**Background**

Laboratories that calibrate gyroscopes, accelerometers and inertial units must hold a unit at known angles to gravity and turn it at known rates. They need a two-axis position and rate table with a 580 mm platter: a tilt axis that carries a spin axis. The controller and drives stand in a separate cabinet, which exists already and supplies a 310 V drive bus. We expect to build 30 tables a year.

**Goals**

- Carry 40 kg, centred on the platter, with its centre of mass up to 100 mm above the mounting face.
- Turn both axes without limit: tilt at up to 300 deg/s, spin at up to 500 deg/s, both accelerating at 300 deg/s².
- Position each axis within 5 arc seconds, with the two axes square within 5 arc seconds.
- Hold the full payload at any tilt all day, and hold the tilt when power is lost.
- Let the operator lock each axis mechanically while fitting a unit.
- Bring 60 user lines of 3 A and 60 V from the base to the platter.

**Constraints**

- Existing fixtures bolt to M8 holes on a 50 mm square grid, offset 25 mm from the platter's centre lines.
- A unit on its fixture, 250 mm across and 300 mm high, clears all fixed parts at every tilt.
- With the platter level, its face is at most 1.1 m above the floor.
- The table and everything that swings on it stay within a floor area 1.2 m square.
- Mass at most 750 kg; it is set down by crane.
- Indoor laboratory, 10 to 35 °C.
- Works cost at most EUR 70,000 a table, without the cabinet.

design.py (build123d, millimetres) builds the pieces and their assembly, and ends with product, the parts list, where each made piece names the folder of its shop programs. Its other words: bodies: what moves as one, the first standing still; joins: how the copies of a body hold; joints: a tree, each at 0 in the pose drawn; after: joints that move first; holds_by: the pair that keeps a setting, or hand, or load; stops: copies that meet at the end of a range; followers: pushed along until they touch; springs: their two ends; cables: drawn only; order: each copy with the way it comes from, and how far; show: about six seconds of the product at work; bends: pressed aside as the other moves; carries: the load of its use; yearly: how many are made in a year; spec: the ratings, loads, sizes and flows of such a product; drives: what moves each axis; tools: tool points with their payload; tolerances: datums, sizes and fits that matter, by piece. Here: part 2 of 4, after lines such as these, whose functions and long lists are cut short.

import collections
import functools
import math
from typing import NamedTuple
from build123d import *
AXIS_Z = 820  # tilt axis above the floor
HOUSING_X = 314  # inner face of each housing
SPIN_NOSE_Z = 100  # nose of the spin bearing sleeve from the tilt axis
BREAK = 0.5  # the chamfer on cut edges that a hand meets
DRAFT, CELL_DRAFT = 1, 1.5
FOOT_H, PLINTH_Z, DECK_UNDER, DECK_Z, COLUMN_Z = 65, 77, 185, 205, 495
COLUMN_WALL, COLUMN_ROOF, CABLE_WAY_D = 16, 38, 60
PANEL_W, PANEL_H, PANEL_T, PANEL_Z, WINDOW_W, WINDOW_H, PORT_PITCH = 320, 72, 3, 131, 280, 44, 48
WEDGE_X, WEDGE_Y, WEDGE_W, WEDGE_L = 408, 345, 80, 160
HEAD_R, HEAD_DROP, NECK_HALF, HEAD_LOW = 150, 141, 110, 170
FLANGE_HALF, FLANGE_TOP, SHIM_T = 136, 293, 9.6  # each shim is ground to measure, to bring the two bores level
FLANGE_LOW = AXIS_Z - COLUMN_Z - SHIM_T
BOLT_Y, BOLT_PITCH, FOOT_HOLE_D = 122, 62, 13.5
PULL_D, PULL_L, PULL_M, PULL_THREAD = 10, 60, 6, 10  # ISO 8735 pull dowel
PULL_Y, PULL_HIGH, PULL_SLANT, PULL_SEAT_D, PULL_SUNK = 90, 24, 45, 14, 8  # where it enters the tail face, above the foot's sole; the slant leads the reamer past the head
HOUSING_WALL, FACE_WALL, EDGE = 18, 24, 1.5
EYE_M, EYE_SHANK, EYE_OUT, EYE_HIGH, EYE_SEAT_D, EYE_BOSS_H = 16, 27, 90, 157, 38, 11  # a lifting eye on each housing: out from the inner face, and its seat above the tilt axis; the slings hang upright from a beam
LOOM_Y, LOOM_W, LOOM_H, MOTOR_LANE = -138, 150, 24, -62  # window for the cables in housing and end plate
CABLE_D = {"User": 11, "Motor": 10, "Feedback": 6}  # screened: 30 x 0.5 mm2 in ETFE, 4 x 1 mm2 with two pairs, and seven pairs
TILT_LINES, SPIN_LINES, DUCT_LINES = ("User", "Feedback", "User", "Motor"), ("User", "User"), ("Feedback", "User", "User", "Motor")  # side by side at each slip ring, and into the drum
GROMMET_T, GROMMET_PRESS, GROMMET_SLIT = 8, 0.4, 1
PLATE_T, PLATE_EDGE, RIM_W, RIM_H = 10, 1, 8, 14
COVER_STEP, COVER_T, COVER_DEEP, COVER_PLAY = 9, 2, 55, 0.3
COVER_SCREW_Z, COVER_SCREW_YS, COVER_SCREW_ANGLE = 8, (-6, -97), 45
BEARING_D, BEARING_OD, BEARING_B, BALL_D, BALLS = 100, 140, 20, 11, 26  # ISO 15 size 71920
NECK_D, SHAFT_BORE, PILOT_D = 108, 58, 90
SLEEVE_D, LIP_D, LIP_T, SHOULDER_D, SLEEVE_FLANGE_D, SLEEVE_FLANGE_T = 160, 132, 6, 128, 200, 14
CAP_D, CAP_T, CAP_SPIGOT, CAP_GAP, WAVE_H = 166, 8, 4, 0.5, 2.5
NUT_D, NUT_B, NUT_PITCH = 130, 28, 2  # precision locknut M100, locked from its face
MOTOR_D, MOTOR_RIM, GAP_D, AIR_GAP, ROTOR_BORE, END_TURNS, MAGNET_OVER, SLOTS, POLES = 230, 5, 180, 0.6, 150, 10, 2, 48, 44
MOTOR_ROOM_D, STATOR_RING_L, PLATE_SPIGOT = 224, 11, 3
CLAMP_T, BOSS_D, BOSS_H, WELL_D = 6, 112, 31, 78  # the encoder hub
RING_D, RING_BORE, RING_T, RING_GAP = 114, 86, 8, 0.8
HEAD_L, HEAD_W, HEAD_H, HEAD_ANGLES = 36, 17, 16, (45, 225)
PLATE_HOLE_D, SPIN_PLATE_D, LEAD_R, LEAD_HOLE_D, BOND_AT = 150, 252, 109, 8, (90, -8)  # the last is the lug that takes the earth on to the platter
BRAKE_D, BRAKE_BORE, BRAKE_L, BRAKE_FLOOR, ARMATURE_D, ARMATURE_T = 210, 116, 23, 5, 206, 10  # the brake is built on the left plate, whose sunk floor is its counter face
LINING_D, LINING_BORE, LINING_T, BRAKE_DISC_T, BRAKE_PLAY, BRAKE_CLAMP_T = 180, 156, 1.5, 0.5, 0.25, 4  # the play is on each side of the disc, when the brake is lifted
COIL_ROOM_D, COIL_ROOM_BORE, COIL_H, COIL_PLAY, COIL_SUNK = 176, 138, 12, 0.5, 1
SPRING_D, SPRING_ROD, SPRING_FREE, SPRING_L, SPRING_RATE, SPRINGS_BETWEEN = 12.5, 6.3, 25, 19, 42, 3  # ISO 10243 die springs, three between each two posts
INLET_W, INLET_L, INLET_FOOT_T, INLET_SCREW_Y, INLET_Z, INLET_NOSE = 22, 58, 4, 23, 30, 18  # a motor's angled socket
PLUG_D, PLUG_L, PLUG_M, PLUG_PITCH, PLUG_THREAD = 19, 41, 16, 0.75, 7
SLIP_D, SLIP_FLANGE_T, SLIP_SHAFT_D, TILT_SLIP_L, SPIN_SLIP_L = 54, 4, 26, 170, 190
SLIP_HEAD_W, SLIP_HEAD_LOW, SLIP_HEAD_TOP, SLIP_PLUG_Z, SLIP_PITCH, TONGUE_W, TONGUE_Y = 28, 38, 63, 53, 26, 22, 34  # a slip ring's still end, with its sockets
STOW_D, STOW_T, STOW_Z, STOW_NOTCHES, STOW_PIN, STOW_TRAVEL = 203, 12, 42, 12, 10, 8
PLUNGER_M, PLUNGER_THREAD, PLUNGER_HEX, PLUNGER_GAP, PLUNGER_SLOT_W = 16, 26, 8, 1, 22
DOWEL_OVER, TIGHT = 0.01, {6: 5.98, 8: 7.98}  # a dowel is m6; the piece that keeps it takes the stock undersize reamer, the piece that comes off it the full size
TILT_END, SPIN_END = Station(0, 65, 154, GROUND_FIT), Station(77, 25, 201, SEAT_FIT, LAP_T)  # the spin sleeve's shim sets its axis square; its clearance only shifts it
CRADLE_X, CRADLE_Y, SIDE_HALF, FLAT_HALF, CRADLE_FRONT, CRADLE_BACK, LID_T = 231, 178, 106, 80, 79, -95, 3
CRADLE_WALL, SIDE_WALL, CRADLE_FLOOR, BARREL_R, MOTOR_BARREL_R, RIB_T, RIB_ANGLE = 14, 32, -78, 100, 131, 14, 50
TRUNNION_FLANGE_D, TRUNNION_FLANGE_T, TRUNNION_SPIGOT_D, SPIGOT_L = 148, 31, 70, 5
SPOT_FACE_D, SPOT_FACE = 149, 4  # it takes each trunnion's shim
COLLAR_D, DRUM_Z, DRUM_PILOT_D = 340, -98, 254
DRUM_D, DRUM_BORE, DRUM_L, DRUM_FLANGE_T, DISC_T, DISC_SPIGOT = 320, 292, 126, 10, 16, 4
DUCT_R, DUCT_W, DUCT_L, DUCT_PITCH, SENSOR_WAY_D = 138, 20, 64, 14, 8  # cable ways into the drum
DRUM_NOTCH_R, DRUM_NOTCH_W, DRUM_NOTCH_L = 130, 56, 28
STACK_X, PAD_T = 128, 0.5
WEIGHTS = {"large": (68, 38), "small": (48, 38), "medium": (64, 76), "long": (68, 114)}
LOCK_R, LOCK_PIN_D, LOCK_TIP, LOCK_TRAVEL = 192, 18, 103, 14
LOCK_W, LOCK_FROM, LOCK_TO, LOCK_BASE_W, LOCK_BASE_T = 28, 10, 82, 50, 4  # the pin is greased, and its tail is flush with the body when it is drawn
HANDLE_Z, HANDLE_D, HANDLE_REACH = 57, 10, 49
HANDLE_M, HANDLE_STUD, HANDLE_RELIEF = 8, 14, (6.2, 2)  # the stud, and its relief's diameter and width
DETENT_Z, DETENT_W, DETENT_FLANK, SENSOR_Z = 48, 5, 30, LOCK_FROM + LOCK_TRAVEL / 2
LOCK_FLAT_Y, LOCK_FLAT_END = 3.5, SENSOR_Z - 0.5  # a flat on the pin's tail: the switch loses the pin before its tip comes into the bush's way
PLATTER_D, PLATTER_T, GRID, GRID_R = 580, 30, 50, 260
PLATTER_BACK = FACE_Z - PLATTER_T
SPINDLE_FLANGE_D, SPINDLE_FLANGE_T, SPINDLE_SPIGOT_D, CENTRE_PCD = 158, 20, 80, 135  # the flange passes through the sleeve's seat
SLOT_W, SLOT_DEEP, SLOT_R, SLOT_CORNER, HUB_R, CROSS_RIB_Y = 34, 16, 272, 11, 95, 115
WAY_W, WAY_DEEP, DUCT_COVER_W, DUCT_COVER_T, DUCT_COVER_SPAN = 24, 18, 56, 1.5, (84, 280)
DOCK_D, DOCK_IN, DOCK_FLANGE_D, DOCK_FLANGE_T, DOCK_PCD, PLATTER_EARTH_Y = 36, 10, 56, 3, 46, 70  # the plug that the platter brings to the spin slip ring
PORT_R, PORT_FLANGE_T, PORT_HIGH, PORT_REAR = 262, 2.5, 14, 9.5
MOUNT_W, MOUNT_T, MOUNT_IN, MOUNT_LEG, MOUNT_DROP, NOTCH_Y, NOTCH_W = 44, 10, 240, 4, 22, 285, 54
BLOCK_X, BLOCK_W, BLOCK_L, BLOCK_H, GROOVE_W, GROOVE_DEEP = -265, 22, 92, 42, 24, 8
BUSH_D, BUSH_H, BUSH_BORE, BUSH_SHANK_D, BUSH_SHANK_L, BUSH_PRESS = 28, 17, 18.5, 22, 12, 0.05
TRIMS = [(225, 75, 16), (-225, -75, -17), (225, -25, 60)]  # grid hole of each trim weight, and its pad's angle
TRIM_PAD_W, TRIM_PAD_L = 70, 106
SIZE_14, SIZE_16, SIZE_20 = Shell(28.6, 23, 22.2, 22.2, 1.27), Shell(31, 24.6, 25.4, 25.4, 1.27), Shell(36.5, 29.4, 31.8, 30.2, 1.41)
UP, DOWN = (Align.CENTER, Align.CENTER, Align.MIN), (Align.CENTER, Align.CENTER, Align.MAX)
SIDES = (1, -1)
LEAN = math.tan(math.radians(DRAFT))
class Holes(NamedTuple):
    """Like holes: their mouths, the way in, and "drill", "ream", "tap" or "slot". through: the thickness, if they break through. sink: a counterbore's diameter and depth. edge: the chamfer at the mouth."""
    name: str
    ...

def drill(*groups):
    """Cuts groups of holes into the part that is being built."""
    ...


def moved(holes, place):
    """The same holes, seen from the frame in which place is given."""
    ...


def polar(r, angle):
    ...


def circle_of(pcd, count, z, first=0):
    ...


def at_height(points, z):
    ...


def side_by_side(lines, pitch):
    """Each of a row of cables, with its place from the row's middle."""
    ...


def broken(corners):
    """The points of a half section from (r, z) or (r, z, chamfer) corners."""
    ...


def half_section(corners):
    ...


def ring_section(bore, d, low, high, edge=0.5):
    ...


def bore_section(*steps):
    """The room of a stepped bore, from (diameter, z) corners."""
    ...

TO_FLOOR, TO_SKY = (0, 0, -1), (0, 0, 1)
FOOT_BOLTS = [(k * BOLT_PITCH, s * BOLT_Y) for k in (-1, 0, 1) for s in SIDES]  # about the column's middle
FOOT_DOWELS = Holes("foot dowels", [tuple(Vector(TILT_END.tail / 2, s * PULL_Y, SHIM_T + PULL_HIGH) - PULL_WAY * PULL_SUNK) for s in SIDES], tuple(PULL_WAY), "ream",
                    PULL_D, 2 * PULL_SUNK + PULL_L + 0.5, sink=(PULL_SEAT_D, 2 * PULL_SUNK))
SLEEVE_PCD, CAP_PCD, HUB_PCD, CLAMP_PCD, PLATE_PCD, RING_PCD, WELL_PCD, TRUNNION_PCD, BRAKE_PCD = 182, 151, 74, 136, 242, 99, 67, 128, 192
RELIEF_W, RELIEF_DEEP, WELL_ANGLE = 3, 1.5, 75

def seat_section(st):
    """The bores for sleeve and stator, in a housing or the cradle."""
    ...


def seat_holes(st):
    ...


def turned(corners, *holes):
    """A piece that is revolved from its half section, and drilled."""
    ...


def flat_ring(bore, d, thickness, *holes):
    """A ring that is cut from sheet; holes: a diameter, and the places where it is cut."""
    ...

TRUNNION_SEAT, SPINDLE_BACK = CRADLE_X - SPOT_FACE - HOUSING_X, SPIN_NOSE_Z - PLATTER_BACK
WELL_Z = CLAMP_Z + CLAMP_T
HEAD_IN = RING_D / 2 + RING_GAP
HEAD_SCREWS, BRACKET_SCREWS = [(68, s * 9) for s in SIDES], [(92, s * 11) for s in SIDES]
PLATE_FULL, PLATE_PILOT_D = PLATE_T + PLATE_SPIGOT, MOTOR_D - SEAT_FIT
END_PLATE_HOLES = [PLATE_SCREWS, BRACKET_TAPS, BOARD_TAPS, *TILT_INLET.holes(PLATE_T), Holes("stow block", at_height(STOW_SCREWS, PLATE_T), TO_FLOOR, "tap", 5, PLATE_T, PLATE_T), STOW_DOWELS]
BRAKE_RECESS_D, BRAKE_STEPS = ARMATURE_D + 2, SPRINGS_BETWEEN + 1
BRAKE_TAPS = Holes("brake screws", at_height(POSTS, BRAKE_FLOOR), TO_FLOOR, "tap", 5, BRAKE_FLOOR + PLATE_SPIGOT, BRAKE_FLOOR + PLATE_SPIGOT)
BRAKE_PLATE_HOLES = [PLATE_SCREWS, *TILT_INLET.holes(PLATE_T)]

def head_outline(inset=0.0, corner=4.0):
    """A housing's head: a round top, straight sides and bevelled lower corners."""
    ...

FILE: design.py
def housing_outline(stock=0):
    with BuildSketch() as outline:
        add(head_outline(0, 0))
        with Locations((0, -HEAD_LOW)):
            Rectangle(2 * NECK_HALF, FLANGE_TOP - HEAD_LOW, align=(Align.CENTER, Align.MAX))
        if stock:  # the foot's faces lean from the parting
            top, low = stock - FLANGE_TOP, -FLANGE_LOW - stock
            Polygon((-FLANGE_HALF, top), (-FLANGE_HALF, low), (0, low - LEAN * FLANGE_HALF), (FLANGE_HALF, low), (FLANGE_HALF, top), (0, top + LEAN * FLANGE_HALF), align=None)
            fillet(outline.vertices().filter_by(lambda v: abs(abs(v.X) - NECK_HALF) < 0.1 and v.Y < -HEAD_LOW - 1), 4)
        else:
            with Locations((0, -FLANGE_TOP)):
                Rectangle(2 * FLANGE_HALF, FLANGE_LOW - FLANGE_TOP, align=(Align.CENTER, Align.MAX))
        fillet(outline.vertices().filter_by(lambda v: -HEAD_LOW - 1 < v.Y < -1), 4)
    return outline.sketch


@functools.cache
def housing_room():
    """The cored chamber round the sleeve's boss, which runs on down the neck."""
    inner, floor = HEAD_R - HOUSING_WALL, HOUSING_WALL + 6 - FLANGE_LOW
    with BuildPart() as room:
        with BuildSketch(Plane.XY.offset(FACE_WALL)):
            add(head_outline(HOUSING_WALL, 12))
            Circle(SLEEVE_FLANGE_D / 2 + 2, mode=Mode.SUBTRACT)
        extrude(amount=TILT_END.stator - 12 - FACE_WALL)
        fillet(room.edges().filter_by(lambda e: abs(e.center().Z - (FACE_WALL + TILT_END.stator - 12) / 2) > 1), 6)
    with BuildPart() as neck:
        with BuildSketch(Plane.XY.offset(FACE_WALL + 2)) as plan:
            with Locations((0, floor)):
                Rectangle(2 * (NECK_HALF - HOUSING_WALL), -floor - 70, align=(Align.CENTER, Align.MIN))
            Circle(inner - 3, mode=Mode.SUBTRACT)
            fillet(plan.vertices(), 10)
        extrude(amount=TILT_END.tail - HOUSING_WALL - FACE_WALL - 2)
        fillet(neck.edges().filter_by(lambda e: abs(e.center().Z - (FACE_WALL + 2 + TILT_END.tail - HOUSING_WALL) / 2) > 1), 6)
        with Locations(Plane((0, floor + 5, TILT_END.tail / 2), z_dir=(0, -1, 0))):
            Cylinder(CABLE_WAY_D / 2, 75, align=UP)
    return room.part + neck.part


def loom_window(over=0):
    with BuildSketch() as window:
        with Locations((0, LOOM_Y)):
            RectangleRounded(LOOM_W + over, LOOM_H + over, 8 + over / 2)
    return window.sketch


HOUSING_BOLTS = Holes("foot bolts", [(y, -FLANGE_LOW, TILT_END.tail / 2 + x) for x, y in FOOT_BOLTS], (0, 1, 0), "drill", FOOT_HOLE_D, FLANGE_LOW - FLANGE_TOP, FLANGE_LOW - FLANGE_TOP)
HOUSING_DOWELS = moved(FOOT_DOWELS, Plane((0, COLUMN_Z - AXIS_Z, TILT_END.tail / 2), (0, 0, 1), (0, 1, 0)).location)
HOUSING_EYE = Holes("lifting eye", [(0, EYE_HIGH, EYE_OUT)], (0, -1, 0), "tap", EYE_M, EYE_SHANK + 3, EYE_SHANK + 7)
LOOM_DEEP = HOUSING_WALL + 8


def make_tilt_housing():
    with BuildPart() as housing:
        extrude(housing_outline(), amount=TILT_END.tail)
        chamfer(housing.edges().group_by(Axis.Z)[0], EDGE)
        chamfer(housing.edges().group_by(Axis.Z)[-1], BREAK)
        chamfer(housing.edges().filter_by(Axis.Z).filter_by(lambda e: e.center().Y < -HEAD_LOW and abs(e.center().X) > BOLT_Y), BREAK)  # along the foot
        with Locations(*HOUSING_EYE.seats()):  # a boss, so that the eye's hole ends short of the stator's seat
            Cone(EYE_SEAT_D / 2 + EYE_BOSS_H, EYE_SEAT_D / 2, EYE_BOSS_H, align=DOWN)
        add(housing_room(), mode=Mode.SUBTRACT)
        revolve(seat_section(TILT_END), Axis.Z, mode=Mode.SUBTRACT)
        chamfer(housing.faces().sort_by(Axis.Z)[0].inner_wires().edges(), BREAK)
        extrude(Pos(0, 0, TILT_END.tail) * loom_window(), amount=-LOOM_DEEP, mode=Mode.SUBTRACT)
        drill(*seat_holes(TILT_END), HOUSING_BOLTS, HOUSING_DOWELS, HOUSING_EYE)
        with Locations(*HOUSING_DOWELS.seats()):  # the point of the seat's drill leads the dowel in
            Cone(0, PULL_SEAT_D / 2, 0.3 * PULL_SEAT_D, align=DOWN, mode=Mode.SUBTRACT)
    return housing.part


COVER_R, RIM_INSET = HEAD_R - COVER_STEP, COVER_STEP + COVER_T + COVER_PLAY
COVER_SCREWS = [((s * COVER_R, y), (-s, 0, 0)) for s in SIDES for y in COVER_SCREW_YS] + [(polar(COVER_R, a), (*polar(-1, a), 0)) for a in (COVER_SCREW_ANGLE, 180 - COVER_SCREW_ANGLE)]
COVER_HOLES = [Holes("cover screw", [(*p, PLATE_T + COVER_SCREW_Z)], way, "drill", 3.8, 2 * COVER_T) for p, way in COVER_SCREWS]
RIM_TAPS = [Holes("cover screw", [tuple(Vector(h.at[0]) + Vector(h.way) * (COVER_T + COVER_PLAY))], h.way, "tap", 3, RIM_W + 0.5, RIM_W + 0.5) for h in COVER_HOLES]
RIGHT_COVER_HOLES = COVER_HOLES[1:]  # the plunger's slot takes the place of the first


def tail_plate():
    """What the two housings' plates have in common."""
    with BuildPart() as plate:
        extrude(head_outline(), amount=PLATE_T)
        chamfer(plate.edges().group_by(Axis.Z)[-1], PLATE_EDGE)
        chamfer(plate.edges().group_by(Axis.Z)[0], BREAK)
        extrude(Pos(0, 0, PLATE_T) * head_outline(RIM_INSET), amount=RIM_H)  # the cover sits on this rim
        extrude(Pos(0, 0, PLATE_T) * head_outline(RIM_INSET + RIM_W, 9), amount=RIM_H, mode=Mode.SUBTRACT)
        revolve(bore_section((PLATE_PILOT_D - 1, -PLATE_SPIGOT), (PLATE_PILOT_D, 0.5 - PLATE_SPIGOT), (PLATE_PILOT_D, 0)), Axis.Z)
        with Locations((0, 0, PLATE_T)):
            Cylinder(PLATE_HOLE_D / 2, PLATE_FULL, align=DOWN, mode=Mode.SUBTRACT)
        extrude(loom_window(), amount=PLATE_T, mode=Mode.SUBTRACT)
        drill(*RIM_TAPS)
    return plate.part


def make_end_plate():  # the right one
    with BuildPart() as plate:
        add(tail_plate())
        drill(*END_PLATE_HOLES)
    return plate.part


def make_brake_plate():  # the left one
    with BuildPart() as plate:
        add(tail_plate())
        with Locations((0, 0, BRAKE_FLOOR)):
            Cylinder(BRAKE_RECESS_D / 2, PLATE_T - BRAKE_FLOOR, align=UP, mode=Mode.SUBTRACT)
        drill(*BRAKE_PLATE_HOLES, BRAKE_TAPS)
    return plate.part


def grommet(outline, cables, toward):
    """A rubber plug, a little larger than its window, with a hole for each cable; each hole is slit to the edge, so that the cables go in with their plugs on."""
    with BuildPart() as plug:
        with BuildSketch():
            add(outline)
            for line, place in cables:
                with Locations(place):
                    Circle(CABLE_D[line] / 2, mode=Mode.SUBTRACT)
                    Rectangle(LOOM_H, GROMMET_SLIT, toward, align=(Align.MIN, Align.CENTER), mode=Mode.SUBTRACT)
        extrude(amount=GROMMET_T)
    return plug.part


def make_loom_grommet():
    return grommet(loom_window(GROMMET_PRESS), [(line, (x, LOOM_Y)) for line, x in [("Motor", MOTOR_LANE), *side_by_side(TILT_LINES, SLIP_PITCH)]], 90)


def plunger_slot():  # open to the edge, so that the right cover comes off over the stow plunger
    with BuildSketch() as slot:
        SlotCenterToCenter(2 * (STOW_Z - PLATE_T), PLUNGER_SLOT_W, rotation=90)
    return slot.sketch


def cover_band(holes, slot=None):
    with BuildPart() as band:
        with BuildSketch(Plane.XY.offset(PLATE_T)):
            add(head_outline(COVER_STEP, 2 * COVER_T))
            add(head_outline(COVER_STEP + COVER_T, COVER_T), mode=Mode.SUBTRACT)
        extrude(amount=COVER_DEEP)
        if slot:
            extrude(Plane((COVER_R, 0, PLATE_T), (0, 1, 0), (1, 0, 0)) * slot, amount=-2 * COVER_T, mode=Mode.SUBTRACT)
        drill(*holes)
    return band.part


def make_left_cover_band():
    return cover_band(COVER_HOLES)


def make_right_cover_band():
    return cover_band(RIGHT_COVER_HOLES, plunger_slot())


def make_cover_plate():
    with BuildPart() as plate:
        extrude(head_outline(COVER_STEP, 2 * COVER_T), amount=COVER_T)
        chamfer(plate.edges().group_by(Axis.Z)[-1], BREAK)
    return plate.part


# ---------------------------------------------------------------- cradle, about the crossing of the two axes
SPIN_STATION = Plane((0, 0, SPIN_NOSE_Z), (0, 1, 0), (0, 0, -1)).location
TILT_STATIONS = {s: Plane((s * HOUSING_X, 0, 0), (0, s, 0), (s, 0, 0)).location for s in SIDES}
CRADLE_TAIL = SPIN_NOSE_Z - SPIN_END.tail
CRADLE_CORNERS = [(CRADLE_X, -SIDE_HALF), (CRADLE_X, SIDE_HALF), (FLAT_HALF, CRADLE_Y), (-FLAT_HALF, CRADLE_Y), (-CRADLE_X, SIDE_HALF), (-CRADLE_X, -SIDE_HALF), (-FLAT_HALF, -CRADLE_Y), (FLAT_HALF, -CRADLE_Y)]


def octagon(grow=0.0, corner=3.0):
    with BuildSketch() as outline:
        Polygon(*CRADLE_CORNERS, align=None)
        if grow:
            offset(amount=grow, kind=Kind.INTERSECTION)
        fillet(outline.vertices(), corner)
    return outline.sketch


@functools.cache
def cradle_pockets(top=CRADLE_FRONT):
    """The four cored pockets between the barrel, the ribs and the walls."""
    deep, lean = top - CRADLE_FLOOR, math.tan(math.radians(CELL_DRAFT))
    with BuildPart() as pockets:
        with BuildSketch(Plane.XY.offset(CRADLE_FLOOR)):
            Polygon(*CRADLE_CORNERS, align=None)
            offset(amount=-CRADLE_WALL - 4, kind=Kind.INTERSECTION)
            Rectangle(2 * (CRADLE_X - SIDE_WALL - 4), 2 * CRADLE_Y, mode=Mode.INTERSECT)
        extrude(amount=deep, taper=-CELL_DRAFT)
        revolve(bore_section((2 * MOTOR_BARREL_R, CRADLE_FLOOR), (2 * MOTOR_BARREL_R - 3, -16), (2 * BARREL_R + 2, 12), (2 * (BARREL_R + 1 - lean * (top - 12)), top)), Axis.Z, mode=Mode.SUBTRACT)
        for angle in (RIB_ANGLE, -RIB_ANGLE):
            with BuildSketch(Plane.XY.offset(CRADLE_FLOOR)):
                Rectangle(3 * CRADLE_X, RIB_T + 8, rotation=angle)
            extrude(amount=deep, taper=CELL_DRAFT, mode=Mode.SUBTRACT)
        fillet(pockets.edges().filter_by(lambda e: e.center().Z < top - 1 and not e.is_interior and not is_seam(e)), 5)
    return pockets.part


def is_seam(edge):
    return abs(edge.position_at(0).Y) + abs(edge.position_at(1).Y) < 1e-6


LID_SCREWS = [(a * x, b * y) for x, y in ((50, CRADLE_Y - 7), (150, 137), (CRADLE_X - 12, 60)) for a in SIDES for b in SIDES]
LID_TAPS = Holes("cover screws", at_height(LID_SCREWS, CRADLE_FRONT), TO_FLOOR, "tap", 4, 11)
DRUM_PCD, DISC_PCD = 274, 305
CRADLE_REAR_HOLES = [*[moved(h, SPIN_STATION) for h in seat_holes(SPIN_END)], Holes("drum screws", circle_of(DRUM_PCD, 8, DRUM_Z, 22.5), TO_SKY, "tap", 6, 12),
                     Holes("sensor cable", [(0, -DUCT_R, DRUM_Z)], TO_SKY, "drill", SENSOR_WAY_D, 26, 26)]
TRUNNION_TAPS = {s: [moved(h, TILT_STATIONS[s]) for h in (Holes("trunnion screws", circle_of(TRUNNION_PCD, 8, TRUNNION_SEAT, 22.5), TO_FLOOR, "tap", 8, 21.5),
                                                          Holes("trunnion dowel", circle_of(TRUNNION_PCD, 1, TRUNNION_SEAT), TO_FLOOR, "ream", TIGHT[8], 9))] for s in SIDES}
LOCK_SCREWS = [(s * 19.5, z) for s in SIDES for z in (LOCK_FROM + 7, LOCK_TO - 12)]
LOCK_TAPS = [Holes("lock screws", [(x, -CRADLE_Y, z) for x, z in LOCK_SCREWS], (0, 1, 0), "tap", 5, 10, CRADLE_WALL + 3),
             Holes("ball plunger", [(0, -CRADLE_Y, DETENT_Z)], (0, 1, 0), "tap", 8, CRADLE_WALL + 3, CRADLE_WALL + 3),
             Holes("lock switch", [(0, -CRADLE_Y, SENSOR_Z)], (0, 1, 0), "tap", 8, CRADLE_WALL + 3, CRADLE_WALL + 3, fine=1)]
DUCT_DEEP = 30


def duct(over=0):
    with BuildSketch() as slot:
        with Locations((-DUCT_R, 0)):
            SlotOverall(DUCT_L + over, DUCT_W + over, rotation=90)
    return slot.sketch


def make_duct_grommet():
    return grommet(duct(GROMMET_PRESS), [(line, (-DUCT_R, y)) for line, y in side_by_side(DUCT_LINES, DUCT_PITCH)], 0)


def make_cradle():
    with BuildPart() as cradle:
        extrude(Pos(0, 0, CRADLE_BACK) * octagon(), amount=CRADLE_FRONT - CRADLE_BACK)
        chamfer(cradle.edges().group_by(Axis.Z)[0], EDGE)
        chamfer(cradle.edges().group_by(Axis.Z)[-1], BREAK)
        revolve(bore_section((COLLAR_D, CRADLE_BACK), (COLLAR_D, DRUM_Z + BREAK), (COLLAR_D - 2 * BREAK, DRUM_Z),
                             (DRUM_PILOT_D - 0.1, DRUM_Z), (DRUM_PILOT_D - 0.1, CRADLE_TAIL + 0.5), (DRUM_PILOT_D - 1.1, CRADLE_TAIL)), Axis.Z)
        add(cradle_pockets(), mode=Mode.SUBTRACT)
        revolve(SPIN_STATION * seat_section(SPIN_END), Axis.Z, mode=Mode.SUBTRACT)
        for side in SIDES:  # the trunnion's seat, and the way for the cables; the second is bored from the first and the shims true both, in place of line boring
            seat = bore_section((SPOT_FACE_D + 2 * BREAK, SPOT_FACE), (SPOT_FACE_D, SPOT_FACE - BREAK), (SPOT_FACE_D, 0), (TRUNNION_SPIGOT_D + 1, 0), (TRUNNION_SPIGOT_D, -0.5),
                                (TRUNNION_SPIGOT_D, -SPIGOT_L), (SHAFT_BORE, -SPIGOT_L), (SHAFT_BORE, SPOT_FACE - SIDE_WALL - 5))
            revolve(TILT_STATIONS[side] * Pos(0, 0, TRUNNION_SEAT) * seat, Axis.X, mode=Mode.SUBTRACT)
        extrude(Pos(0, 0, DRUM_Z) * duct(), amount=DUCT_DEEP, mode=Mode.SUBTRACT)
        drill(LID_TAPS, *CRADLE_REAR_HOLES, *TRUNNION_TAPS[1], *TRUNNION_TAPS[-1], *LOCK_TAPS)
    return cradle.part


LID_HOLES = Holes("cover screws", at_height(LID_SCREWS, LID_T), TO_FLOOR, "drill", 4.5, LID_T, LID_T)


def make_cradle_cover():
    with BuildPart() as lid:
        with BuildSketch():
            add(octagon(-0.5))
            Circle(SLEEVE_D / 2 + 2, mode=Mode.SUBTRACT)
        extrude(amount=LID_T)
        drill(LID_HOLES)
    return lid.part


# the drum and the disc have z = 0 at the face that they are bolted by, and z to the rear
DRUM_SCREWS = Holes("flange screws", circle_of(DRUM_PCD, 8, DRUM_FLANGE_T, 22.5), TO_FLOOR, "drill", 6.6, DRUM_FLANGE_T, DRUM_FLANGE_T)
DRUM_TAPS = Holes("disc screws", circle_of(DISC_PCD, 8, DRUM_L, 22.5), TO_FLOOR, "tap", 5, 11.5)


def drum_notches():
    with BuildSketch() as notches:  # for the cables
        with Locations((0, -DRUM_NOTCH_R)):
            RectangleRounded(DRUM_NOTCH_W, DRUM_NOTCH_L, 8)
        with Locations((-DRUM_NOTCH_R, 0)):
            SlotOverall(DRUM_NOTCH_L, SENSOR_WAY_D + 6)
    return notches.sketch


def make_drum():
    with BuildPart() as drum:
        Cylinder(DRUM_D / 2, DRUM_L, align=UP)
        revolve(bore_section((DRUM_PILOT_D + 1, 0), (DRUM_PILOT_D, 0.5), (DRUM_PILOT_D, DRUM_FLANGE_T), (DRUM_BORE, DRUM_FLANGE_T), (DRUM_BORE, DRUM_L - 0.5), (DRUM_BORE + 1, DRUM_L)), Axis.Z, mode=Mode.SUBTRACT)
        extrude(drum_notches(), amount=DRUM_FLANGE_T, mode=Mode.SUBTRACT)
        drill(DRUM_SCREWS, DRUM_TAPS)
    return drum.part


DISC_SCREWS = Holes("rim screws", circle_of(DISC_PCD, 8, DISC_T, 22.5), TO_FLOOR, "drill", 5.5, DISC_T, DISC_T, (9.5, 5.5), edge=BREAK)
DISC_TAPS = Holes("counterweights", [(0, s * STACK_X, DISC_T) for s in SIDES], TO_FLOOR, "tap", 8, 17, DISC_T + DISC_SPIGOT)
DISC_PILOT_D = DRUM_BORE - 0.2


def make_rear_disc():
    with BuildPart() as disc:
        revolve(half_section([(0, -DISC_SPIGOT), (DISC_PILOT_D / 2, -DISC_SPIGOT, 0.5), (DISC_PILOT_D / 2, 0), (DRUM_D / 2, 0), (DRUM_D / 2, DISC_T, 1), (0, DISC_T)]), Axis.Z)
        drill(DISC_SCREWS, DISC_TAPS)
    return disc.part

def weight_section(size):
    d, length = WEIGHTS[size]
    return [(0, 0), (d / 2, 0, 0.5), (d / 2, length, 0.5), (0, length)]


def weight_holes(size):
    length = WEIGHTS[size][1]
    return [Holes("stud", [(0, 0, z)], way, "tap", 8, 17, length) for z, way in ((length, TO_FLOOR), (0, TO_SKY))]


def make_large_weight():
    return turned(weight_section("large"), *weight_holes("large"))


def make_small_weight():
    return turned(weight_section("small"), *weight_holes("small"))


def make_medium_weight():
    return turned(weight_section("medium"), *weight_holes("medium"))


def make_long_weight():
    return turned(weight_section("long"), *weight_holes("long"))


def pad(outline):
    """A film that keeps a weight from marking the face under it."""
    with BuildPart() as film:
        with BuildSketch():
            add(outline)
            Circle(4.5, mode=Mode.SUBTRACT)
        extrude(amount=PAD_T)
    return film.part


TRIM_PLACES = [Pos(x, y) * Rot(0, 0, angle) for x, y, angle in TRIMS]


def make_trim_pad():
    return pad(RectangleRounded(TRIM_PAD_W, TRIM_PAD_L, 1))


def make_notched_pad():  # notched where it would run under its neighbour
    return pad(RectangleRounded(TRIM_PAD_W, TRIM_PAD_L, 1) - TRIM_PLACES[2].inverse() * TRIM_PLACES[0] * RectangleRounded(TRIM_PAD_W + 1, TRIM_PAD_L + 1, 1))


def make_stack_pad():
    return pad(Pos(0, -12) * RectangleRounded(66, 74, 1))


# ---- spin lock: z is the cradle's, the pin's axis is x = y = 0, and the base lies at +y
LOCK_HIGH = LOCK_R - CRADLE_Y
LOCK_BORE = Holes("pin", [(0, 0, LOCK_TO)], TO_FLOOR, "ream", LOCK_PIN_D, LOCK_TO - LOCK_FROM, LOCK_TO - LOCK_FROM)
LOCK_FEET = Holes("feet", [(x, LOCK_HIGH - LOCK_BASE_T, z) for x, z in LOCK_SCREWS], (0, 1, 0), "drill", 5.5, LOCK_BASE_T, LOCK_BASE_T)
LOCK_WINDOWS = [Holes(name, [(0, LOCK_HIGH, z)], (0, -1, 0), "drill", 9, 7, 7) for name, z in (("ball plunger", DETENT_Z), ("lock switch", SENSOR_Z))]
LOCK_SLOT_W = HANDLE_D + 0.2


def lock_plan(width):
    with BuildSketch(Plane.XZ.offset(-LOCK_HIGH)) as plan:
        with Locations((0, (LOCK_FROM + LOCK_TO) / 2)):
            RectangleRounded(width, LOCK_TO - LOCK_FROM, 3)
    return plan.sketch


def lock_slot():
    with BuildSketch(Plane.YZ.offset(-LOCK_W / 2)) as slot:  # its ends stop the handle
        with Locations((0, HANDLE_Z + LOCK_TRAVEL / 2)):
            SlotOverall(LOCK_TRAVEL + HANDLE_D + 0.02, LOCK_SLOT_W, rotation=90)
    return slot.sketch


def make_lock_body():
    with BuildPart() as body:
        extrude(lock_plan(LOCK_BASE_W), amount=LOCK_BASE_T)
        extrude(lock_plan(LOCK_W), amount=LOCK_HIGH + LOCK_W / 2)
        chamfer(body.edges().group_by(Axis.Y)[0], 2)
        extrude(lock_slot(), amount=LOCK_W / 4, mode=Mode.SUBTRACT)
        drill(LOCK_BORE, LOCK_FEET, *LOCK_WINDOWS)
    return body.part


PIN_R, DETENT_DEEP = (LOCK_PIN_D - 0.04) / 2, DETENT_W / 2 * math.tan(math.radians(DETENT_FLANK))
LOCK_PIN_SECTION = [(0, LOCK_FROM), (PIN_R, LOCK_FROM, 0.5),
                    *[p for z in (DETENT_Z - LOCK_TRAVEL, DETENT_Z) for p in ((PIN_R, z - DETENT_W / 2), (PIN_R - DETENT_DEEP, z), (PIN_R, z + DETENT_W / 2))],
                    (PIN_R, LOCK_TIP, 1.5), (0, LOCK_TIP)]
HANDLE_HOLE = Holes("handle", [(-PIN_R, 0, HANDLE_Z)], (1, 0, 0), "tap", HANDLE_M, 2 * PIN_R, 2 * PIN_R)
HANDLE_TIP, HANDLE_RUN_OUT, BUSH_SHANK_R = PIN_R - HANDLE_STUD, PIN_R - HANDLE_RELIEF[1], (BUSH_SHANK_D + BUSH_PRESS) / 2
HANDLE_SECTION = [(0, HANDLE_TIP), (HANDLE_M / 2, HANDLE_TIP, 0.8), (HANDLE_M / 2, PIN_R), (HANDLE_D / 2, PIN_R), (HANDLE_D / 2, HANDLE_REACH, 1), (0, HANDLE_REACH)]
BUSH_SECTION = [(BUSH_BORE / 2, -BUSH_H, 1), (BUSH_D / 2, -BUSH_H, 1), (BUSH_D / 2, 0), (BUSH_SHANK_R, 0), (BUSH_SHANK_R, BUSH_SHANK_L, 0.7), (BUSH_BORE / 2, BUSH_SHANK_L, 0.3)]


def make_lock_pin():
    with BuildPart() as pin:
        revolve(half_section(LOCK_PIN_SECTION), Axis.Z)
        with Locations((0, LOCK_FLAT_Y, LOCK_FROM)):
            Box(LOCK_PIN_D, PIN_R, LOCK_FLAT_END - LOCK_FROM, align=(Align.CENTER, Align.MIN, Align.MIN), mode=Mode.SUBTRACT)
        drill(HANDLE_HOLE)
    return pin.part


def make_lock_handle():
    with BuildPart() as handle:
        revolve(half_section(HANDLE_SECTION), Axis.Z)
        with BuildSketch(Plane.XZ), Locations((HANDLE_RELIEF[0] / 2, HANDLE_RUN_OUT)):
            Rectangle(HANDLE_M, HANDLE_RELIEF[1], align=Align.MIN)
        revolve(axis=Axis.Z, mode=Mode.SUBTRACT)
    return handle.part


def make_lock_bush():
    return turned(BUSH_SECTION)


# ---------------------------------------------------------------- platter, with its face at z = 0
GRID_POINTS = [(x, y) for x in range(-225, 226, GRID) for y in range(-225, 226, GRID) if GRID < math.hypot(x, y) < GRID_R]
BLOCK_SCREWS, DUCT_SCREWS = [(0, s * 36) for s in SIDES], [(s * 22, y) for s in SIDES for y in (100, 250)]
CENTRE_SCREWS = Holes("spindle screws", circle_of(CENTRE_PCD, 8, 0, 22.5), TO_FLOOR, "drill", 9, PLATTER_T, PLATTER_T, (14, 8.5), edge=BREAK)
PLATTER_FACE_HOLES = [Holes("grid", at_height(GRID_POINTS, 0), TO_FLOOR, "tap", 8, 17, PLATTER_T), CENTRE_SCREWS,
                      Holes("grid over the spindle", [(a * GRID / 2, b * GRID / 2, 0) for a in SIDES for b in SIDES], TO_FLOOR, "tap", 8, 17),  # blind, to keep dirt from the slip ring
                      Holes("rim block", [(BLOCK_X + x, y, 0) for x, y in BLOCK_SCREWS], TO_FLOOR, "tap", 6, 8.5),
                      Holes("cable clamps", [(x, 240, 0) for x in (-40, -56, -95, -111)], TO_FLOOR, "tap", 5, 7)]
PLATTER_BACK_HOLES = [Holes("lock bush", [(LOCK_R, 0, -PLATTER_T)], TO_SKY, "ream", BUSH_SHANK_D, BUSH_SHANK_L + 1),
                      Holes("spindle dowel", circle_of(CENTRE_PCD, 1, -PLATTER_T), TO_SKY, "drill", 8.1, 12),
                      Holes("duct covers", [(x, s * y, -PLATTER_T) for s in SIDES for x, y in DUCT_SCREWS], TO_SKY, "tap", 4, 8)]
GRID_BACKS = Holes("grid", at_height(GRID_POINTS, -PLATTER_T), TO_SKY, "drill", PLATTER_FACE_HOLES[0].core, 2 * BREAK, edge=BREAK)  # where its drills come out
PLATTER_WAY_HOLES = [Holes("platter plug", circle_of(DOCK_PCD, 2, SPIGOT_L - PLATTER_T), TO_SKY, "tap", 4, 9),
                     Holes("earth lug", [(0, PLATTER_EARTH_Y, WAY_DEEP - PLATTER_T)], TO_SKY, "tap", 4, 7.5)]
MOUNT_SCREWS = [(s * 16, -14) for s in SIDES]
PLATTER_RIM_HOLES = [Holes("receptacle bracket", [(x, s * NOTCH_Y, z) for x, z in MOUNT_SCREWS], (0, -s, 0), "tap", 4, 9.5) for s in SIDES]


def platter_outline():
    with BuildSketch() as outline:
        Circle(PLATTER_D / 2)
        with Locations((0, NOTCH_Y + 10), (0, -NOTCH_Y - 10)):  # seats for the receptacle brackets
            RectangleRounded(NOTCH_W + 12, 20, 10 - 0.5, mode=Mode.SUBTRACT)
    return outline.sketch


@functools.cache
def platter_slots():
    """The pockets in the back, between the rows of grid holes."""
    with BuildSketch() as slots:
        with Locations(*[(s * k * GRID, 0) for s in SIDES for k in range(1, 6)]):
            Rectangle(SLOT_W, PLATTER_D)
        Circle(SLOT_R, mode=Mode.INTERSECT)
        Circle(HUB_R, mode=Mode.SUBTRACT)
        Rectangle(PLATTER_D, GRID - SLOT_W, mode=Mode.SUBTRACT)
        with Locations(*[(s * 2 * GRID, 0) for s in SIDES]):
            Rectangle(GRID, 2 * GRID + 20, mode=Mode.SUBTRACT)
        with Locations(*[(s * 4 * GRID, 0) for s in SIDES]):  # room for the lock bush, and as much opposite
            Rectangle(GRID, GRID, mode=Mode.SUBTRACT)
        with Locations(*[(a * 3.5 * GRID, b * CROSS_RIB_Y) for a in SIDES for b in SIDES]):
            Rectangle(2 * GRID, GRID - SLOT_W, mode=Mode.SUBTRACT)
        offset(amount=-SLOT_CORNER)
        offset(amount=SLOT_CORNER)
    return slots.sketch


def cable_way():
    with BuildSketch() as way:
        SlotCenterToCenter(2 * PORT_R, WAY_W, rotation=90)
    return way.sketch


def wire_rooms():
    with BuildSketch() as rooms:  # behind the receptacles
        with Locations(*[(0, s * PORT_R) for s in SIDES]):
            Circle(SIZE_20.hole / 2)
    return rooms.sketch


def make_platter():
    with BuildPart() as platter:
        extrude(platter_outline(), amount=-PLATTER_T)
        extrude(wire_rooms(), amount=-PLATTER_T, mode=Mode.SUBTRACT)
        extrude(Pos(0, 0, -PLATTER_T) * platter_slots(), amount=SLOT_DEEP, dir=TO_SKY, mode=Mode.SUBTRACT)
        chamfer(platter.edges().group_by(Axis.Z)[0] + platter.edges().group_by(Axis.Z)[-1], BREAK)
        extrude(Pos(0, 0, -PLATTER_T) * cable_way(), amount=WAY_DEEP, mode=Mode.SUBTRACT)
        revolve(bore_section((SPINDLE_SPIGOT_D + 1, -PLATTER_T), (SPINDLE_SPIGOT_D, 0.5 - PLATTER_T), (SPINDLE_SPIGOT_D, SPIGOT_L - PLATTER_T)), Axis.Z, mode=Mode.SUBTRACT)
        drill(*PLATTER_FACE_HOLES, GRID_BACKS, *PLATTER_BACK_HOLES, *PLATTER_WAY_HOLES, *PLATTER_RIM_HOLES)
    return platter.part


DUCT_HOLES = Holes("screws", at_height(DUCT_SCREWS, DUCT_COVER_T), TO_FLOOR, "drill", 4.5, DUCT_COVER_T, DUCT_COVER_T)


def make_duct_cover():
    with BuildPart() as cover:
        with BuildSketch():
            with Locations((0, sum(DUCT_COVER_SPAN) / 2)):
                RectangleRounded(DUCT_COVER_W, DUCT_COVER_SPAN[1] - DUCT_COVER_SPAN[0], 5)
        extrude(amount=DUCT_COVER_T)
        drill(DUCT_HOLES)
    return cover.part


MOUNT_OUT = NOTCH_Y + MOUNT_LEG
MOUNT_TAPS = Holes("flange screws", [(x, PORT_R + y, MOUNT_T) for x, y in SIZE_20.corners], TO_FLOOR, "tap", 3, MOUNT_T, MOUNT_T)
MOUNT_LEG_HOLES = Holes("rim screws", [(x, MOUNT_OUT, z) for x, z in MOUNT_SCREWS], (0, -1, 0), "drill", 4.5, MOUNT_LEG, MOUNT_LEG)


def make_receptacle_bracket():
    with BuildPart() as bracket:
        with Locations((0, MOUNT_OUT, MOUNT_T)):
            Box(MOUNT_W, MOUNT_OUT - MOUNT_IN, MOUNT_T, align=(Align.CENTER, Align.MAX, Align.MAX))
            Box(MOUNT_W, MOUNT_LEG, MOUNT_T + MOUNT_DROP, align=(Align.CENTER, Align.MAX, Align.MAX))
        chamfer(bracket.edges().group_by(Axis.Z)[-1], 1)
        with Locations((0, PORT_R)):
            Cylinder(SIZE_20.hole / 2, MOUNT_T, align=UP, mode=Mode.SUBTRACT)
        drill(MOUNT_TAPS, MOUNT_LEG_HOLES)
    return bracket.part


BLOCK_HOLES = [Holes("platter screws", at_height(BLOCK_SCREWS, BLOCK_H), TO_FLOOR, "drill", 6.6, BLOCK_H, BLOCK_H, (11, 9)),
               Holes("clamp screws", [(0, s * 20, BLOCK_H) for s in SIDES], TO_FLOOR, "tap", 5, 12)]


def make_rim_block():
    with BuildPart() as block:
        with BuildSketch():
            RectangleRounded(BLOCK_W, BLOCK_L, 1.5)
        extrude(amount=BLOCK_H)
        with Locations((0, 0, BLOCK_H)):
            Box(BLOCK_W, GROOVE_W, GROOVE_DEEP, align=DOWN, mode=Mode.SUBTRACT)
        drill(*BLOCK_HOLES)
    return block.part


# ---------------------------------------------------------------- bought parts
CAP_HEADS = {3: (5.5, 2.5), 4: (7, 3), 5: (8.5, 4), 6: (10, 5), 8: (13, 6), 12: (18, 10)}  # ISO 4762: head and key
BUTTON_HEADS = {3: (5.7, 2), 4: (7.6, 2.5), 5: (9.5, 3)}  # ISO 7380
STUD_L = 30


def make_screw(standard, d, length):
    across, key = (CAP_HEADS if standard == "ISO4762" else BUTTON_HEADS)[d]
    high, tip = d if standard == "ISO4762" else 0.55 * d, min(0.6, 0.12 * d)
    with BuildPart() as screw:
        with BuildSketch(Plane.XZ):
            with BuildLine():
                Polyline((0, high), (0, -length), (d / 2 - tip, -length), (d / 2, tip - length), (d / 2, 0), (across / 2, 0))
                if standard == "ISO4762":
                    Polyline((across / 2, 0), (across / 2, 0.9 * high), (across / 2 - 0.1 * high, high), (0, high))
                else:
                    Line((across / 2, 0), (across / 2, 0.15 * high))
                    RadiusArc((across / 2, 0.15 * high), (0.65 * key, high), -0.55 * across)
                    Line((0.65 * key, high), (0, high))
            make_face()
        revolve(axis=Axis.Z)
        with BuildSketch(Plane.XY.offset(high)):
            RegularPolygon(key / 2, 6, major_radius=False)
        extrude(amount=-0.55 * high, mode=Mode.SUBTRACT)
    return screw.part


def make_stud():
    with BuildPart() as stud:
        revolve(half_section([(0, -STUD_L), (4, -STUD_L, 0.6), (4, 0), (0, 0)]), Axis.Z)
        with BuildSketch():
            RegularPolygon(2, 6, major_radius=False)
        extrude(amount=-5, mode=Mode.SUBTRACT)
    return stud.part


def make_dowel(d, length):
    r = (d + DOWEL_OVER) / 2
    return turned([(0, 0), (r, 0, d / 10), (r, length, d / 10), (0, length)])


PULL_TAP = Holes("puller", [(0, 0, PULL_L)], TO_FLOOR, "tap", PULL_M, PULL_THREAD)


def make_pull_dowel():
    with BuildPart() as dowel:
        add(make_dowel(PULL_D, PULL_L))
        with Locations((PULL_D / 2 - 0.1, 0)):  # a flat lets the air out of the blind hole
            Box(1, PULL_D, PULL_L, align=(Align.MIN, Align.CENTER, Align.MIN), mode=Mode.SUBTRACT)
        drill(PULL_TAP)
    return dowel.part


STANDOFFS = {3: (5.5, 6, 4.5), 4: (7, 8, 8)}  # across flats, stud, depth of the thread


def make_standoff(d, length):
    flats, stud, deep = STANDOFFS[d]
    with BuildPart() as standoff:
        with BuildSketch():
            RegularPolygon(flats / 2, 6, major_radius=False)
        extrude(amount=length)
        Cylinder(d / 2, stud, align=DOWN)
        with Locations((0, 0, length)):
            Cylinder(d / 2, deep, align=DOWN, mode=Mode.SUBTRACT)
    return standoff.part


BALL_R = (BEARING_D + BEARING_OD) / 4  # the circle that the balls run on


def raceway(bore, outer, relief):
    """A bearing ring with the balls' groove; its shoulder is relieved toward +z."""
    with BuildPart() as ring:
        with BuildSketch(Plane.XZ):
            Polygon(*broken(ring_section(bore, outer, 0, BEARING_B, 0.6)), align=None)
            with Locations((BALL_R, BEARING_B / 2)):
                Circle(0.52 * BALL_D, mode=Mode.SUBTRACT)
                Rectangle(relief * BALL_D, BEARING_B / 2, align=(Align.CENTER, Align.MIN), mode=Mode.SUBTRACT)
        revolve(axis=Axis.Z)
    return ring.part


def make_bearing_outer_ring():
    return raceway(2 * BALL_R + 0.6 * BALL_D, BEARING_OD, 0.9)


def make_bearing_inner_ring():
    return raceway(BEARING_D, 2 * BALL_R - 0.6 * BALL_D, 0.5)


def make_bearing_balls():
    with BuildPart() as balls:
        revolve(half_section(ring_section(2 * BALL_R - 3, 2 * BALL_R + 3, 3.5, BEARING_B - 3.5)), Axis.Z)  # the cage
        with Locations((0, 0, BEARING_B / 2)), PolarLocations(BALL_R, BALLS):
            Sphere(BALL_D / 2, rotation=(0, 0, 90))
    return balls.part


def make_wave_spring():
    sheet, waves = 0.8, 6
    rise = (WAVE_H - sheet) / 2

    def rim(r):
        return Edge.make_spline([(*polar(r, a), rise + polar(rise, waves * a)[0]) for a in range(0, 360, 5)], periodic=True)
    with BuildPart() as spring:
        extrude(Face.make_surface_from_curves(rim(LIP_D / 2), rim(BEARING_OD / 2 - 0.3)), amount=sheet, dir=TO_SKY)
    return spring.part


def make_locknut():
    with BuildPart() as nut:
        revolve(half_section([(BEARING_D / 2, 0, 1), (BALL_R, 0), (NUT_D / 2, 3), (NUT_D / 2, NUT_B, 0.5), (BEARING_D / 2, NUT_B, 1)]), Axis.Z)
        with PolarLocations(NUT_D / 2, 4, 45):
            Box(8, 10, NUT_B, align=UP, mode=Mode.SUBTRACT)
        drill(Holes("locking screws", circle_of((BEARING_D + NUT_D) / 2, 3, NUT_B), TO_FLOOR, "drill", 3, 4, sink=(6, 1)))
    return nut.part


def make_motor_stack(st):
    with BuildPart() as stack:
        Cylinder(MOTOR_D / 2, st.stack, align=UP)
        Cylinder(GAP_D / 2, st.stack, align=UP, mode=Mode.SUBTRACT)
        with PolarLocations(GAP_D / 2, SLOTS):
            Box(2.4, 1.2, st.stack, align=UP, mode=Mode.SUBTRACT)  # slot mouths between the teeth
    return stack.part


def make_motor_windings(st):
    inner, outer = GAP_D / 2 + 1.3, MOTOR_D / 2 - MOTOR_RIM
    with BuildPart() as windings:
        for root, end in ((0, -END_TURNS), (st.stack, st.stack + END_TURNS)):
            revolve(half_section([(inner, root), (outer, root), (outer, end, 3), (inner, end, 3)]), Axis.Z)
            with Locations((0, 0, end)), PolarLocations((inner + outer) / 2, SLOTS):
                Box(outer - inner + 2, 2, 1.5 * END_TURNS, mode=Mode.SUBTRACT)  # between the coils
    return windings.part


def make_motor_rotor(st):
    length = st.stack + 2 * MAGNET_OVER
    with BuildPart() as rotor:
        Cylinder(GAP_D / 2 - AIR_GAP, length, align=UP)
        Cylinder(ROTOR_BORE / 2, length, align=UP, mode=Mode.SUBTRACT)
        with PolarLocations(GAP_D / 2 - AIR_GAP, POLES):
            Box(10, 0.5, length, align=UP, mode=Mode.SUBTRACT)  # between the magnets
    return rotor.part


RING_HOLES = Holes("ring screws", circle_of(RING_PCD, 6, RING_T, 30), TO_FLOOR, "drill", 4.5, RING_T)
HEAD_HOLES = Holes("head screws", at_height(HEAD_SCREWS, HEAD_H), TO_FLOOR, "drill", 3.4, HEAD_H)


def make_encoder_ring():
    return turned(ring_section(RING_BORE, RING_D, 0, RING_T, 0.3), RING_HOLES)


def make_read_head():
    with BuildPart() as head:
        with BuildSketch(), Locations((HEAD_IN + HEAD_W / 2, 0)):
            RectangleRounded(HEAD_W, HEAD_L, 1.5)
        extrude(amount=HEAD_H)
        chamfer(head.edges().group_by(Axis.Z)[-1], 0.8)
        drill(HEAD_HOLES)
    return head.part


def make_brake_lining():
    return flat_ring(LINING_BORE, LINING_D, LINING_T)


def make_brake_coil():
    return turned(ring_section(COIL_ROOM_BORE + 2 * COIL_PLAY, COIL_ROOM_D - 2 * COIL_PLAY, 0, COIL_H))


def make_brake_spring():
    return turned(ring_section(SPRING_ROD + 0.5, SPRING_D - 0.4, 0, SPRING_L, 0.3))


def sockets(points):
    """The threaded mouths of sockets that face -y."""
    return Holes("sockets", points, (0, 1, 0), "tap", PLUG_M, PLUG_THREAD + 1, fine=PLUG_PITCH)


def make_plug(line):
    with BuildPart() as plug:
        revolve(half_section([(0, -PLUG_THREAD), (PLUG_M / 2, -PLUG_THREAD, 0.5), (PLUG_M / 2, 0), (PLUG_D / 2, 0), (PLUG_D / 2, PLUG_L - 10), (CABLE_D[line] / 2 + 2, PLUG_L), (0, PLUG_L)]), Axis.Z)
        with Locations((0, 0, 12)):  # behind the coupling ring
            Cylinder(PLUG_D / 2, 1, mode=Mode.SUBTRACT)
            Cylinder(PLUG_D / 2 - 1, 1)
    return plug.part


INLET_MOUTH = sockets([(0, -INLET_NOSE, INLET_Z)])
INLET_HOLES = Holes("foot screws", [(0, s * INLET_SCREW_Y, INLET_FOOT_T) for s in SIDES], TO_FLOOR, "drill", 4.5, INLET_FOOT_T)


def make_motor_socket():
    with BuildPart() as inlet:
        Box(INLET_W, INLET_W, INLET_Z + INLET_W / 2, align=UP)
        chamfer(inlet.edges().group_by(Axis.Z)[-1].filter_by(Axis.Y), 3)
        with BuildSketch():
            SlotOverall(INLET_L, INLET_W, rotation=90)
        extrude(amount=INLET_FOOT_T)
        with BuildSketch(Plane.XZ), Locations((0, INLET_Z)):
            Circle(INLET_W / 2 - 1)
        extrude(amount=INLET_NOSE)
        drill(INLET_MOUTH, INLET_HOLES)
    return inlet.part


SLIP_HOLES = Holes("flange screws", circle_of(WELL_PCD, 4, SLIP_FLANGE_T, WELL_ANGLE), TO_FLOOR, "drill", 5.5, SLIP_FLANGE_T)
SLIP_SOCKET = 30  # how far the shaft goes into the shell


def make_slip_ring_shell(length, dock=False):
    bore, flange = SLIP_SHAFT_D / 2 + 0.03, WELL_D / 2 - 1
    end = [(0, DOCK_IN + 0.5 - length), (DOCK_D / 2 + 0.1, DOCK_IN + 0.5 - length), (DOCK_D / 2 + 0.1, -length, 2)] if dock else [(0, -length)]
    return turned([*end, (SLIP_D / 2, -length, 0.5), (SLIP_D / 2, 0), (flange, 0), (flange, SLIP_FLANGE_T), (bore, SLIP_FLANGE_T), (bore, 0.03), (bore + 4, 0.03),
                   (bore + 4, -SLIP_SOCKET - 0.03), (0, -SLIP_SOCKET - 0.03)], SLIP_HOLES)


def slip_sockets(lines):
    return sockets([(x, -SLIP_HEAD_W / 2, SLIP_PLUG_Z - WELL_Z) for _, x in side_by_side(lines, SLIP_PITCH)])


def make_slip_ring_shaft(lines):
    r, low = SLIP_SHAFT_D / 2, SLIP_HEAD_LOW - WELL_Z
    with BuildPart() as stem:
        revolve(half_section([(0, -SLIP_SOCKET), (r + 4, -SLIP_SOCKET), (r + 4, 0), (r, 0), (r, low), (0, low)]), Axis.Z)
        with BuildSketch(Plane.XY.offset(low)):
            RectangleRounded(len(lines) * SLIP_PITCH, SLIP_HEAD_W, 2)
            RectangleRounded(TONGUE_W, TONGUE_Y, 2, align=(Align.CENTER, Align.MIN))  # for the torque arm's fork
        extrude(amount=SLIP_HEAD_TOP - SLIP_HEAD_LOW)
        drill(slip_sockets(lines))
    return stem.part


DOCK_L = PLATTER_BACK + SPIGOT_L - SPIN_NOSE_Z + SPIN_END.tail + WELL_Z - SPIN_SLIP_L + DOCK_IN  # from its seat in the platter
DOCK_HOLES = Holes("flange screws", circle_of(DOCK_PCD, 2, DOCK_FLANGE_T), TO_FLOOR, "drill", 4.5, DOCK_FLANGE_T)


def make_platter_plug():
    with BuildPart() as plug:
        revolve(half_section([(0, 0), (DOCK_D / 2, 0), (DOCK_D / 2, DOCK_L, 2), (0, DOCK_L)]), Axis.Z)
        with BuildSketch():
            Circle(DOCK_FLANGE_D / 2)
            Rectangle(DOCK_FLANGE_D, DOCK_D + 2, mode=Mode.INTERSECT)
        extrude(amount=DOCK_FLANGE_T)
        Box(WAY_W - 0.5, DOCK_D + 2, WAY_DEEP - SPIGOT_L - 0.2, align=DOWN)  # its hood lies in the cable way
        drill(DOCK_HOLES)
    return plug.part


def make_stow_plunger_body():
    with BuildPart() as body:
        Cylinder(PLUNGER_M / 2, PLUNGER_THREAD, align=DOWN)
        chamfer(body.edges().group_by(Axis.Z)[0], 0.9)
        with BuildSketch():
            RegularPolygon(9.5, 6, major_radius=False)
        extrude(amount=PLUNGER_HEX)
        Cylinder(STOW_PIN / 2 + 0.03, 4 * PLUNGER_THREAD, mode=Mode.SUBTRACT)
    return body.part


def make_stow_plunger_pin():  # drawn back, in its rest position
    low = PLUNGER_HEX + STOW_TRAVEL
    with BuildPart() as pin:
        with BuildSketch(Plane.XZ):
            with BuildLine():
                Polyline((0, low + 29), (0, -PLUNGER_THREAD), (STOW_PIN / 2 - 0.8, -PLUNGER_THREAD), (STOW_PIN / 2, 0.8 - PLUNGER_THREAD), (STOW_PIN / 2, low), (9.5, low), (9.5, low + 8))
                RadiusArc((9.5, low + 8), (14.5, low + 16), 9)
                ThreePointArc((14.5, low + 16), (15.5, low + 19), (14.5, low + 22))
                RadiusArc((14.5, low + 22), (0, low + 29), -18.5)
            make_face()
        revolve(axis=Axis.Z)
    return pin.part


DETENT_L, DETENT_BALL, DETENT_GAP, SWITCH_L, SWITCH_GAP = 18, 4.5, 0.2, 30, 0.5
DETENT_OUT = DETENT_GAP + DETENT_DEEP - DETENT_BALL / 2 * (1 / math.cos(math.radians(DETENT_FLANK)) - 1)  # of its 1.5 of stroke, where the ball lies in a groove


def make_detent_body():
    room = DETENT_BALL / 2 + 0.05
    with BuildPart() as body:
        revolve(half_section([(0, -DETENT_L), (4, -DETENT_L, 0.6), (4, 0, 0.6), (room - 0.05, 0), (room - 0.05, -0.3), (room, -0.3), (room, -11), (0, -11)]), Axis.Z)
        with BuildSketch(Plane.XY.offset(-DETENT_L)):
            RegularPolygon(2, 6, major_radius=False)
        extrude(amount=3.2, mode=Mode.SUBTRACT)
    return body.part


def make_detent_ball():
    with BuildPart() as ball, Locations((0, 0, DETENT_OUT - DETENT_BALL / 2)):
        Sphere(DETENT_BALL / 2)
    return ball.part


def make_lock_switch():
    return turned([(0, -SWITCH_L), (4, -SWITCH_L, 0.6), (4, 0, 0.6), (0, 0)])


PORT_TOP, PORT_WALL, PORT_PIN_L, BACKSHELL_L = PORT_FLANGE_T + PORT_HIGH, 2.4, 7, 34


def port_holes(shell):
    return Holes("flange screws", at_height(shell.corners, PORT_FLANGE_T), TO_FLOOR, "drill", 3.2, PORT_FLANGE_T)


def insert_section(shell, top):
    """An insert, with the rib that keeps it in its shell."""
    front, back = shell.barrel / 2 - PORT_WALL, shell.rear / 2 - PORT_WALL - 0.2
    return [(0, -PORT_REAR), (back, -PORT_REAR), (back, -2), (back + 1, -2), (back + 1, 0), (back, 0), (back, PORT_FLANGE_T), (front, PORT_FLANGE_T), (front, top), (0, top)]


def make_receptacle_shell(shell):
    with BuildPart() as body:
        with BuildSketch():
            RectangleRounded(shell.flange, shell.flange, 3)
        extrude(amount=PORT_FLANGE_T)
        revolve(half_section([(0, -PORT_REAR), (shell.rear / 2, -PORT_REAR, 0.5), (shell.rear / 2, 0), (shell.barrel / 2, 0), (shell.barrel / 2, PORT_TOP, 0.5), (0, PORT_TOP)]), Axis.Z)
        with Locations((0, 0, PORT_TOP - 4)), PolarLocations(shell.barrel / 2, 3, 90):  # bayonet pins
            Cylinder(1, 3, rotation=(0, 90, 0))
        revolve(half_section(insert_section(shell, PORT_TOP)), Axis.Z, mode=Mode.SUBTRACT)
        with Locations((0, shell.barrel / 2 - PORT_WALL, PORT_TOP)):  # keyway
            Box(3, 2, PORT_HIGH - 4, align=DOWN, mode=Mode.SUBTRACT)
        drill(port_holes(shell))
    return body.part


def contacts(circles, z, key=0):
    """circles: how many contacts lie on each circle; key: how far the insert is turned in its shell."""
    return [p for pcd, count in circles.items() for p in circle_of(pcd, count, z, 90 + key)]


USER_WAYS, FEEDBACK_WAYS = {0: 1, 7.6: 8, 14.6: 14, 21.4: 18}, {0: 1, 6.6: 6, 13: 12}


def make_socket_insert():
    top = PORT_TOP - 1
    return turned(insert_section(SIZE_20, top), Holes("sockets", contacts(USER_WAYS, top), TO_FLOOR, "drill", 1.1, 6))


def make_pin_insert(shell, pin, circles, key=0):  # the table takes power: its inlets have pins, and the cabinet's cables sockets
    top = PORT_TOP - PORT_PIN_L - 3
    with BuildPart() as insert:
        revolve(half_section(insert_section(shell, top)), Axis.Z)
        with Locations(*contacts(circles, top, key)):
            Cylinder(pin / 2, PORT_PIN_L, align=UP)
    return insert.part


EARTH_D, TWIN_X, TWIN_EARTH_Y = 3.4, 5.5, 8
TWIN_ENTRIES = [*[(CABLE_D["Motor"], (s * TWIN_X, 0)) for s in SIDES], (EARTH_D, (0, -TWIN_EARTH_Y))]  # both tilt motors' cables, and the base's earth


def make_backshell(shell, *entries):  # it covers the contacts, and its gland grips each cable
    r, mouth, gland = shell.rear / 2, -PANEL_T - 0.5, -BACKSHELL_L + 10
    with BuildPart() as back:
        revolve(half_section([(0, -BACKSHELL_L), (r, -BACKSHELL_L, 2), (r, gland), (r + 2, gland, 1), (r + 2, mouth, 0.5), (r, mouth), (r, -PORT_REAR - 1), (r - 2, -PORT_REAR - 1),
                              (r - 2, gland + 2), (0, gland + 2)]), Axis.Z)
        drill(*[Holes("cable", [(*p, -BACKSHELL_L)], TO_SKY, "drill", d, 12) for d, p in entries])
    return back.part


WEDGE_PLATE, WEDGE_RISE, WEDGE_WALL, WEDGE_SIDE = 12, 12, 16, 4  # a levelling mount lies along +y from its screw


def wedge_layer(width, *corners):
    with BuildPart() as layer:
        with BuildSketch(Plane.YZ):
            Polygon(*corners, align=None)
        extrude(amount=width / 2, both=True)
    return layer.part


def make_mount_sole():
    with BuildPart() as sole:
        with Locations((0, WEDGE_L / 2)):
            Box(WEDGE_W, WEDGE_L, WEDGE_PLATE, align=UP)
        chamfer(sole.edges().group_by(Axis.Z)[-1], 1)
        with Locations((0, (WEDGE_SIDE + WEDGE_WALL) / 2, WEDGE_PLATE)):
            Box(WEDGE_W - 2 * WEDGE_SIDE, WEDGE_WALL - WEDGE_SIDE, FOOT_H - 2 * WEDGE_PLATE - 2, align=UP)
        drill(Holes("screw", [(0, WEDGE_SIDE, FOOT_H / 2)], (0, 1, 0), "drill", 16.5, WEDGE_WALL))
    return sole.part


def make_mount_wedge():
    high, near, far = FOOT_H - WEDGE_PLATE - 1, WEDGE_WALL + 4, WEDGE_L - WEDGE_SIDE
    with BuildPart() as wedge:
        add(wedge_layer(WEDGE_W - 2 * WEDGE_SIDE, (near, WEDGE_PLATE), (far, WEDGE_PLATE), (far, high), (near, high - WEDGE_RISE / 2)))
        drill(Holes("screw", [(0, near, FOOT_H / 2)], (0, 1, 0), "drill", 16, 100))
    return wedge.part


def make_mount_top():
    under, near, far = FOOT_H - WEDGE_PLATE, WEDGE_WALL + 4, WEDGE_L - WEDGE_SIDE
    with BuildPart() as top:
        with Locations((0, WEDGE_L / 2, under)):
            Box(WEDGE_W, WEDGE_L, WEDGE_PLATE, align=UP)
        chamfer(top.edges().group_by(Axis.Z)[-1], 1)
        add(wedge_layer(WEDGE_W - 2 * WEDGE_SIDE, (near, under), (near, under - 1 - WEDGE_RISE / 2), (far, under - 1), (far, under)))
    return top.part
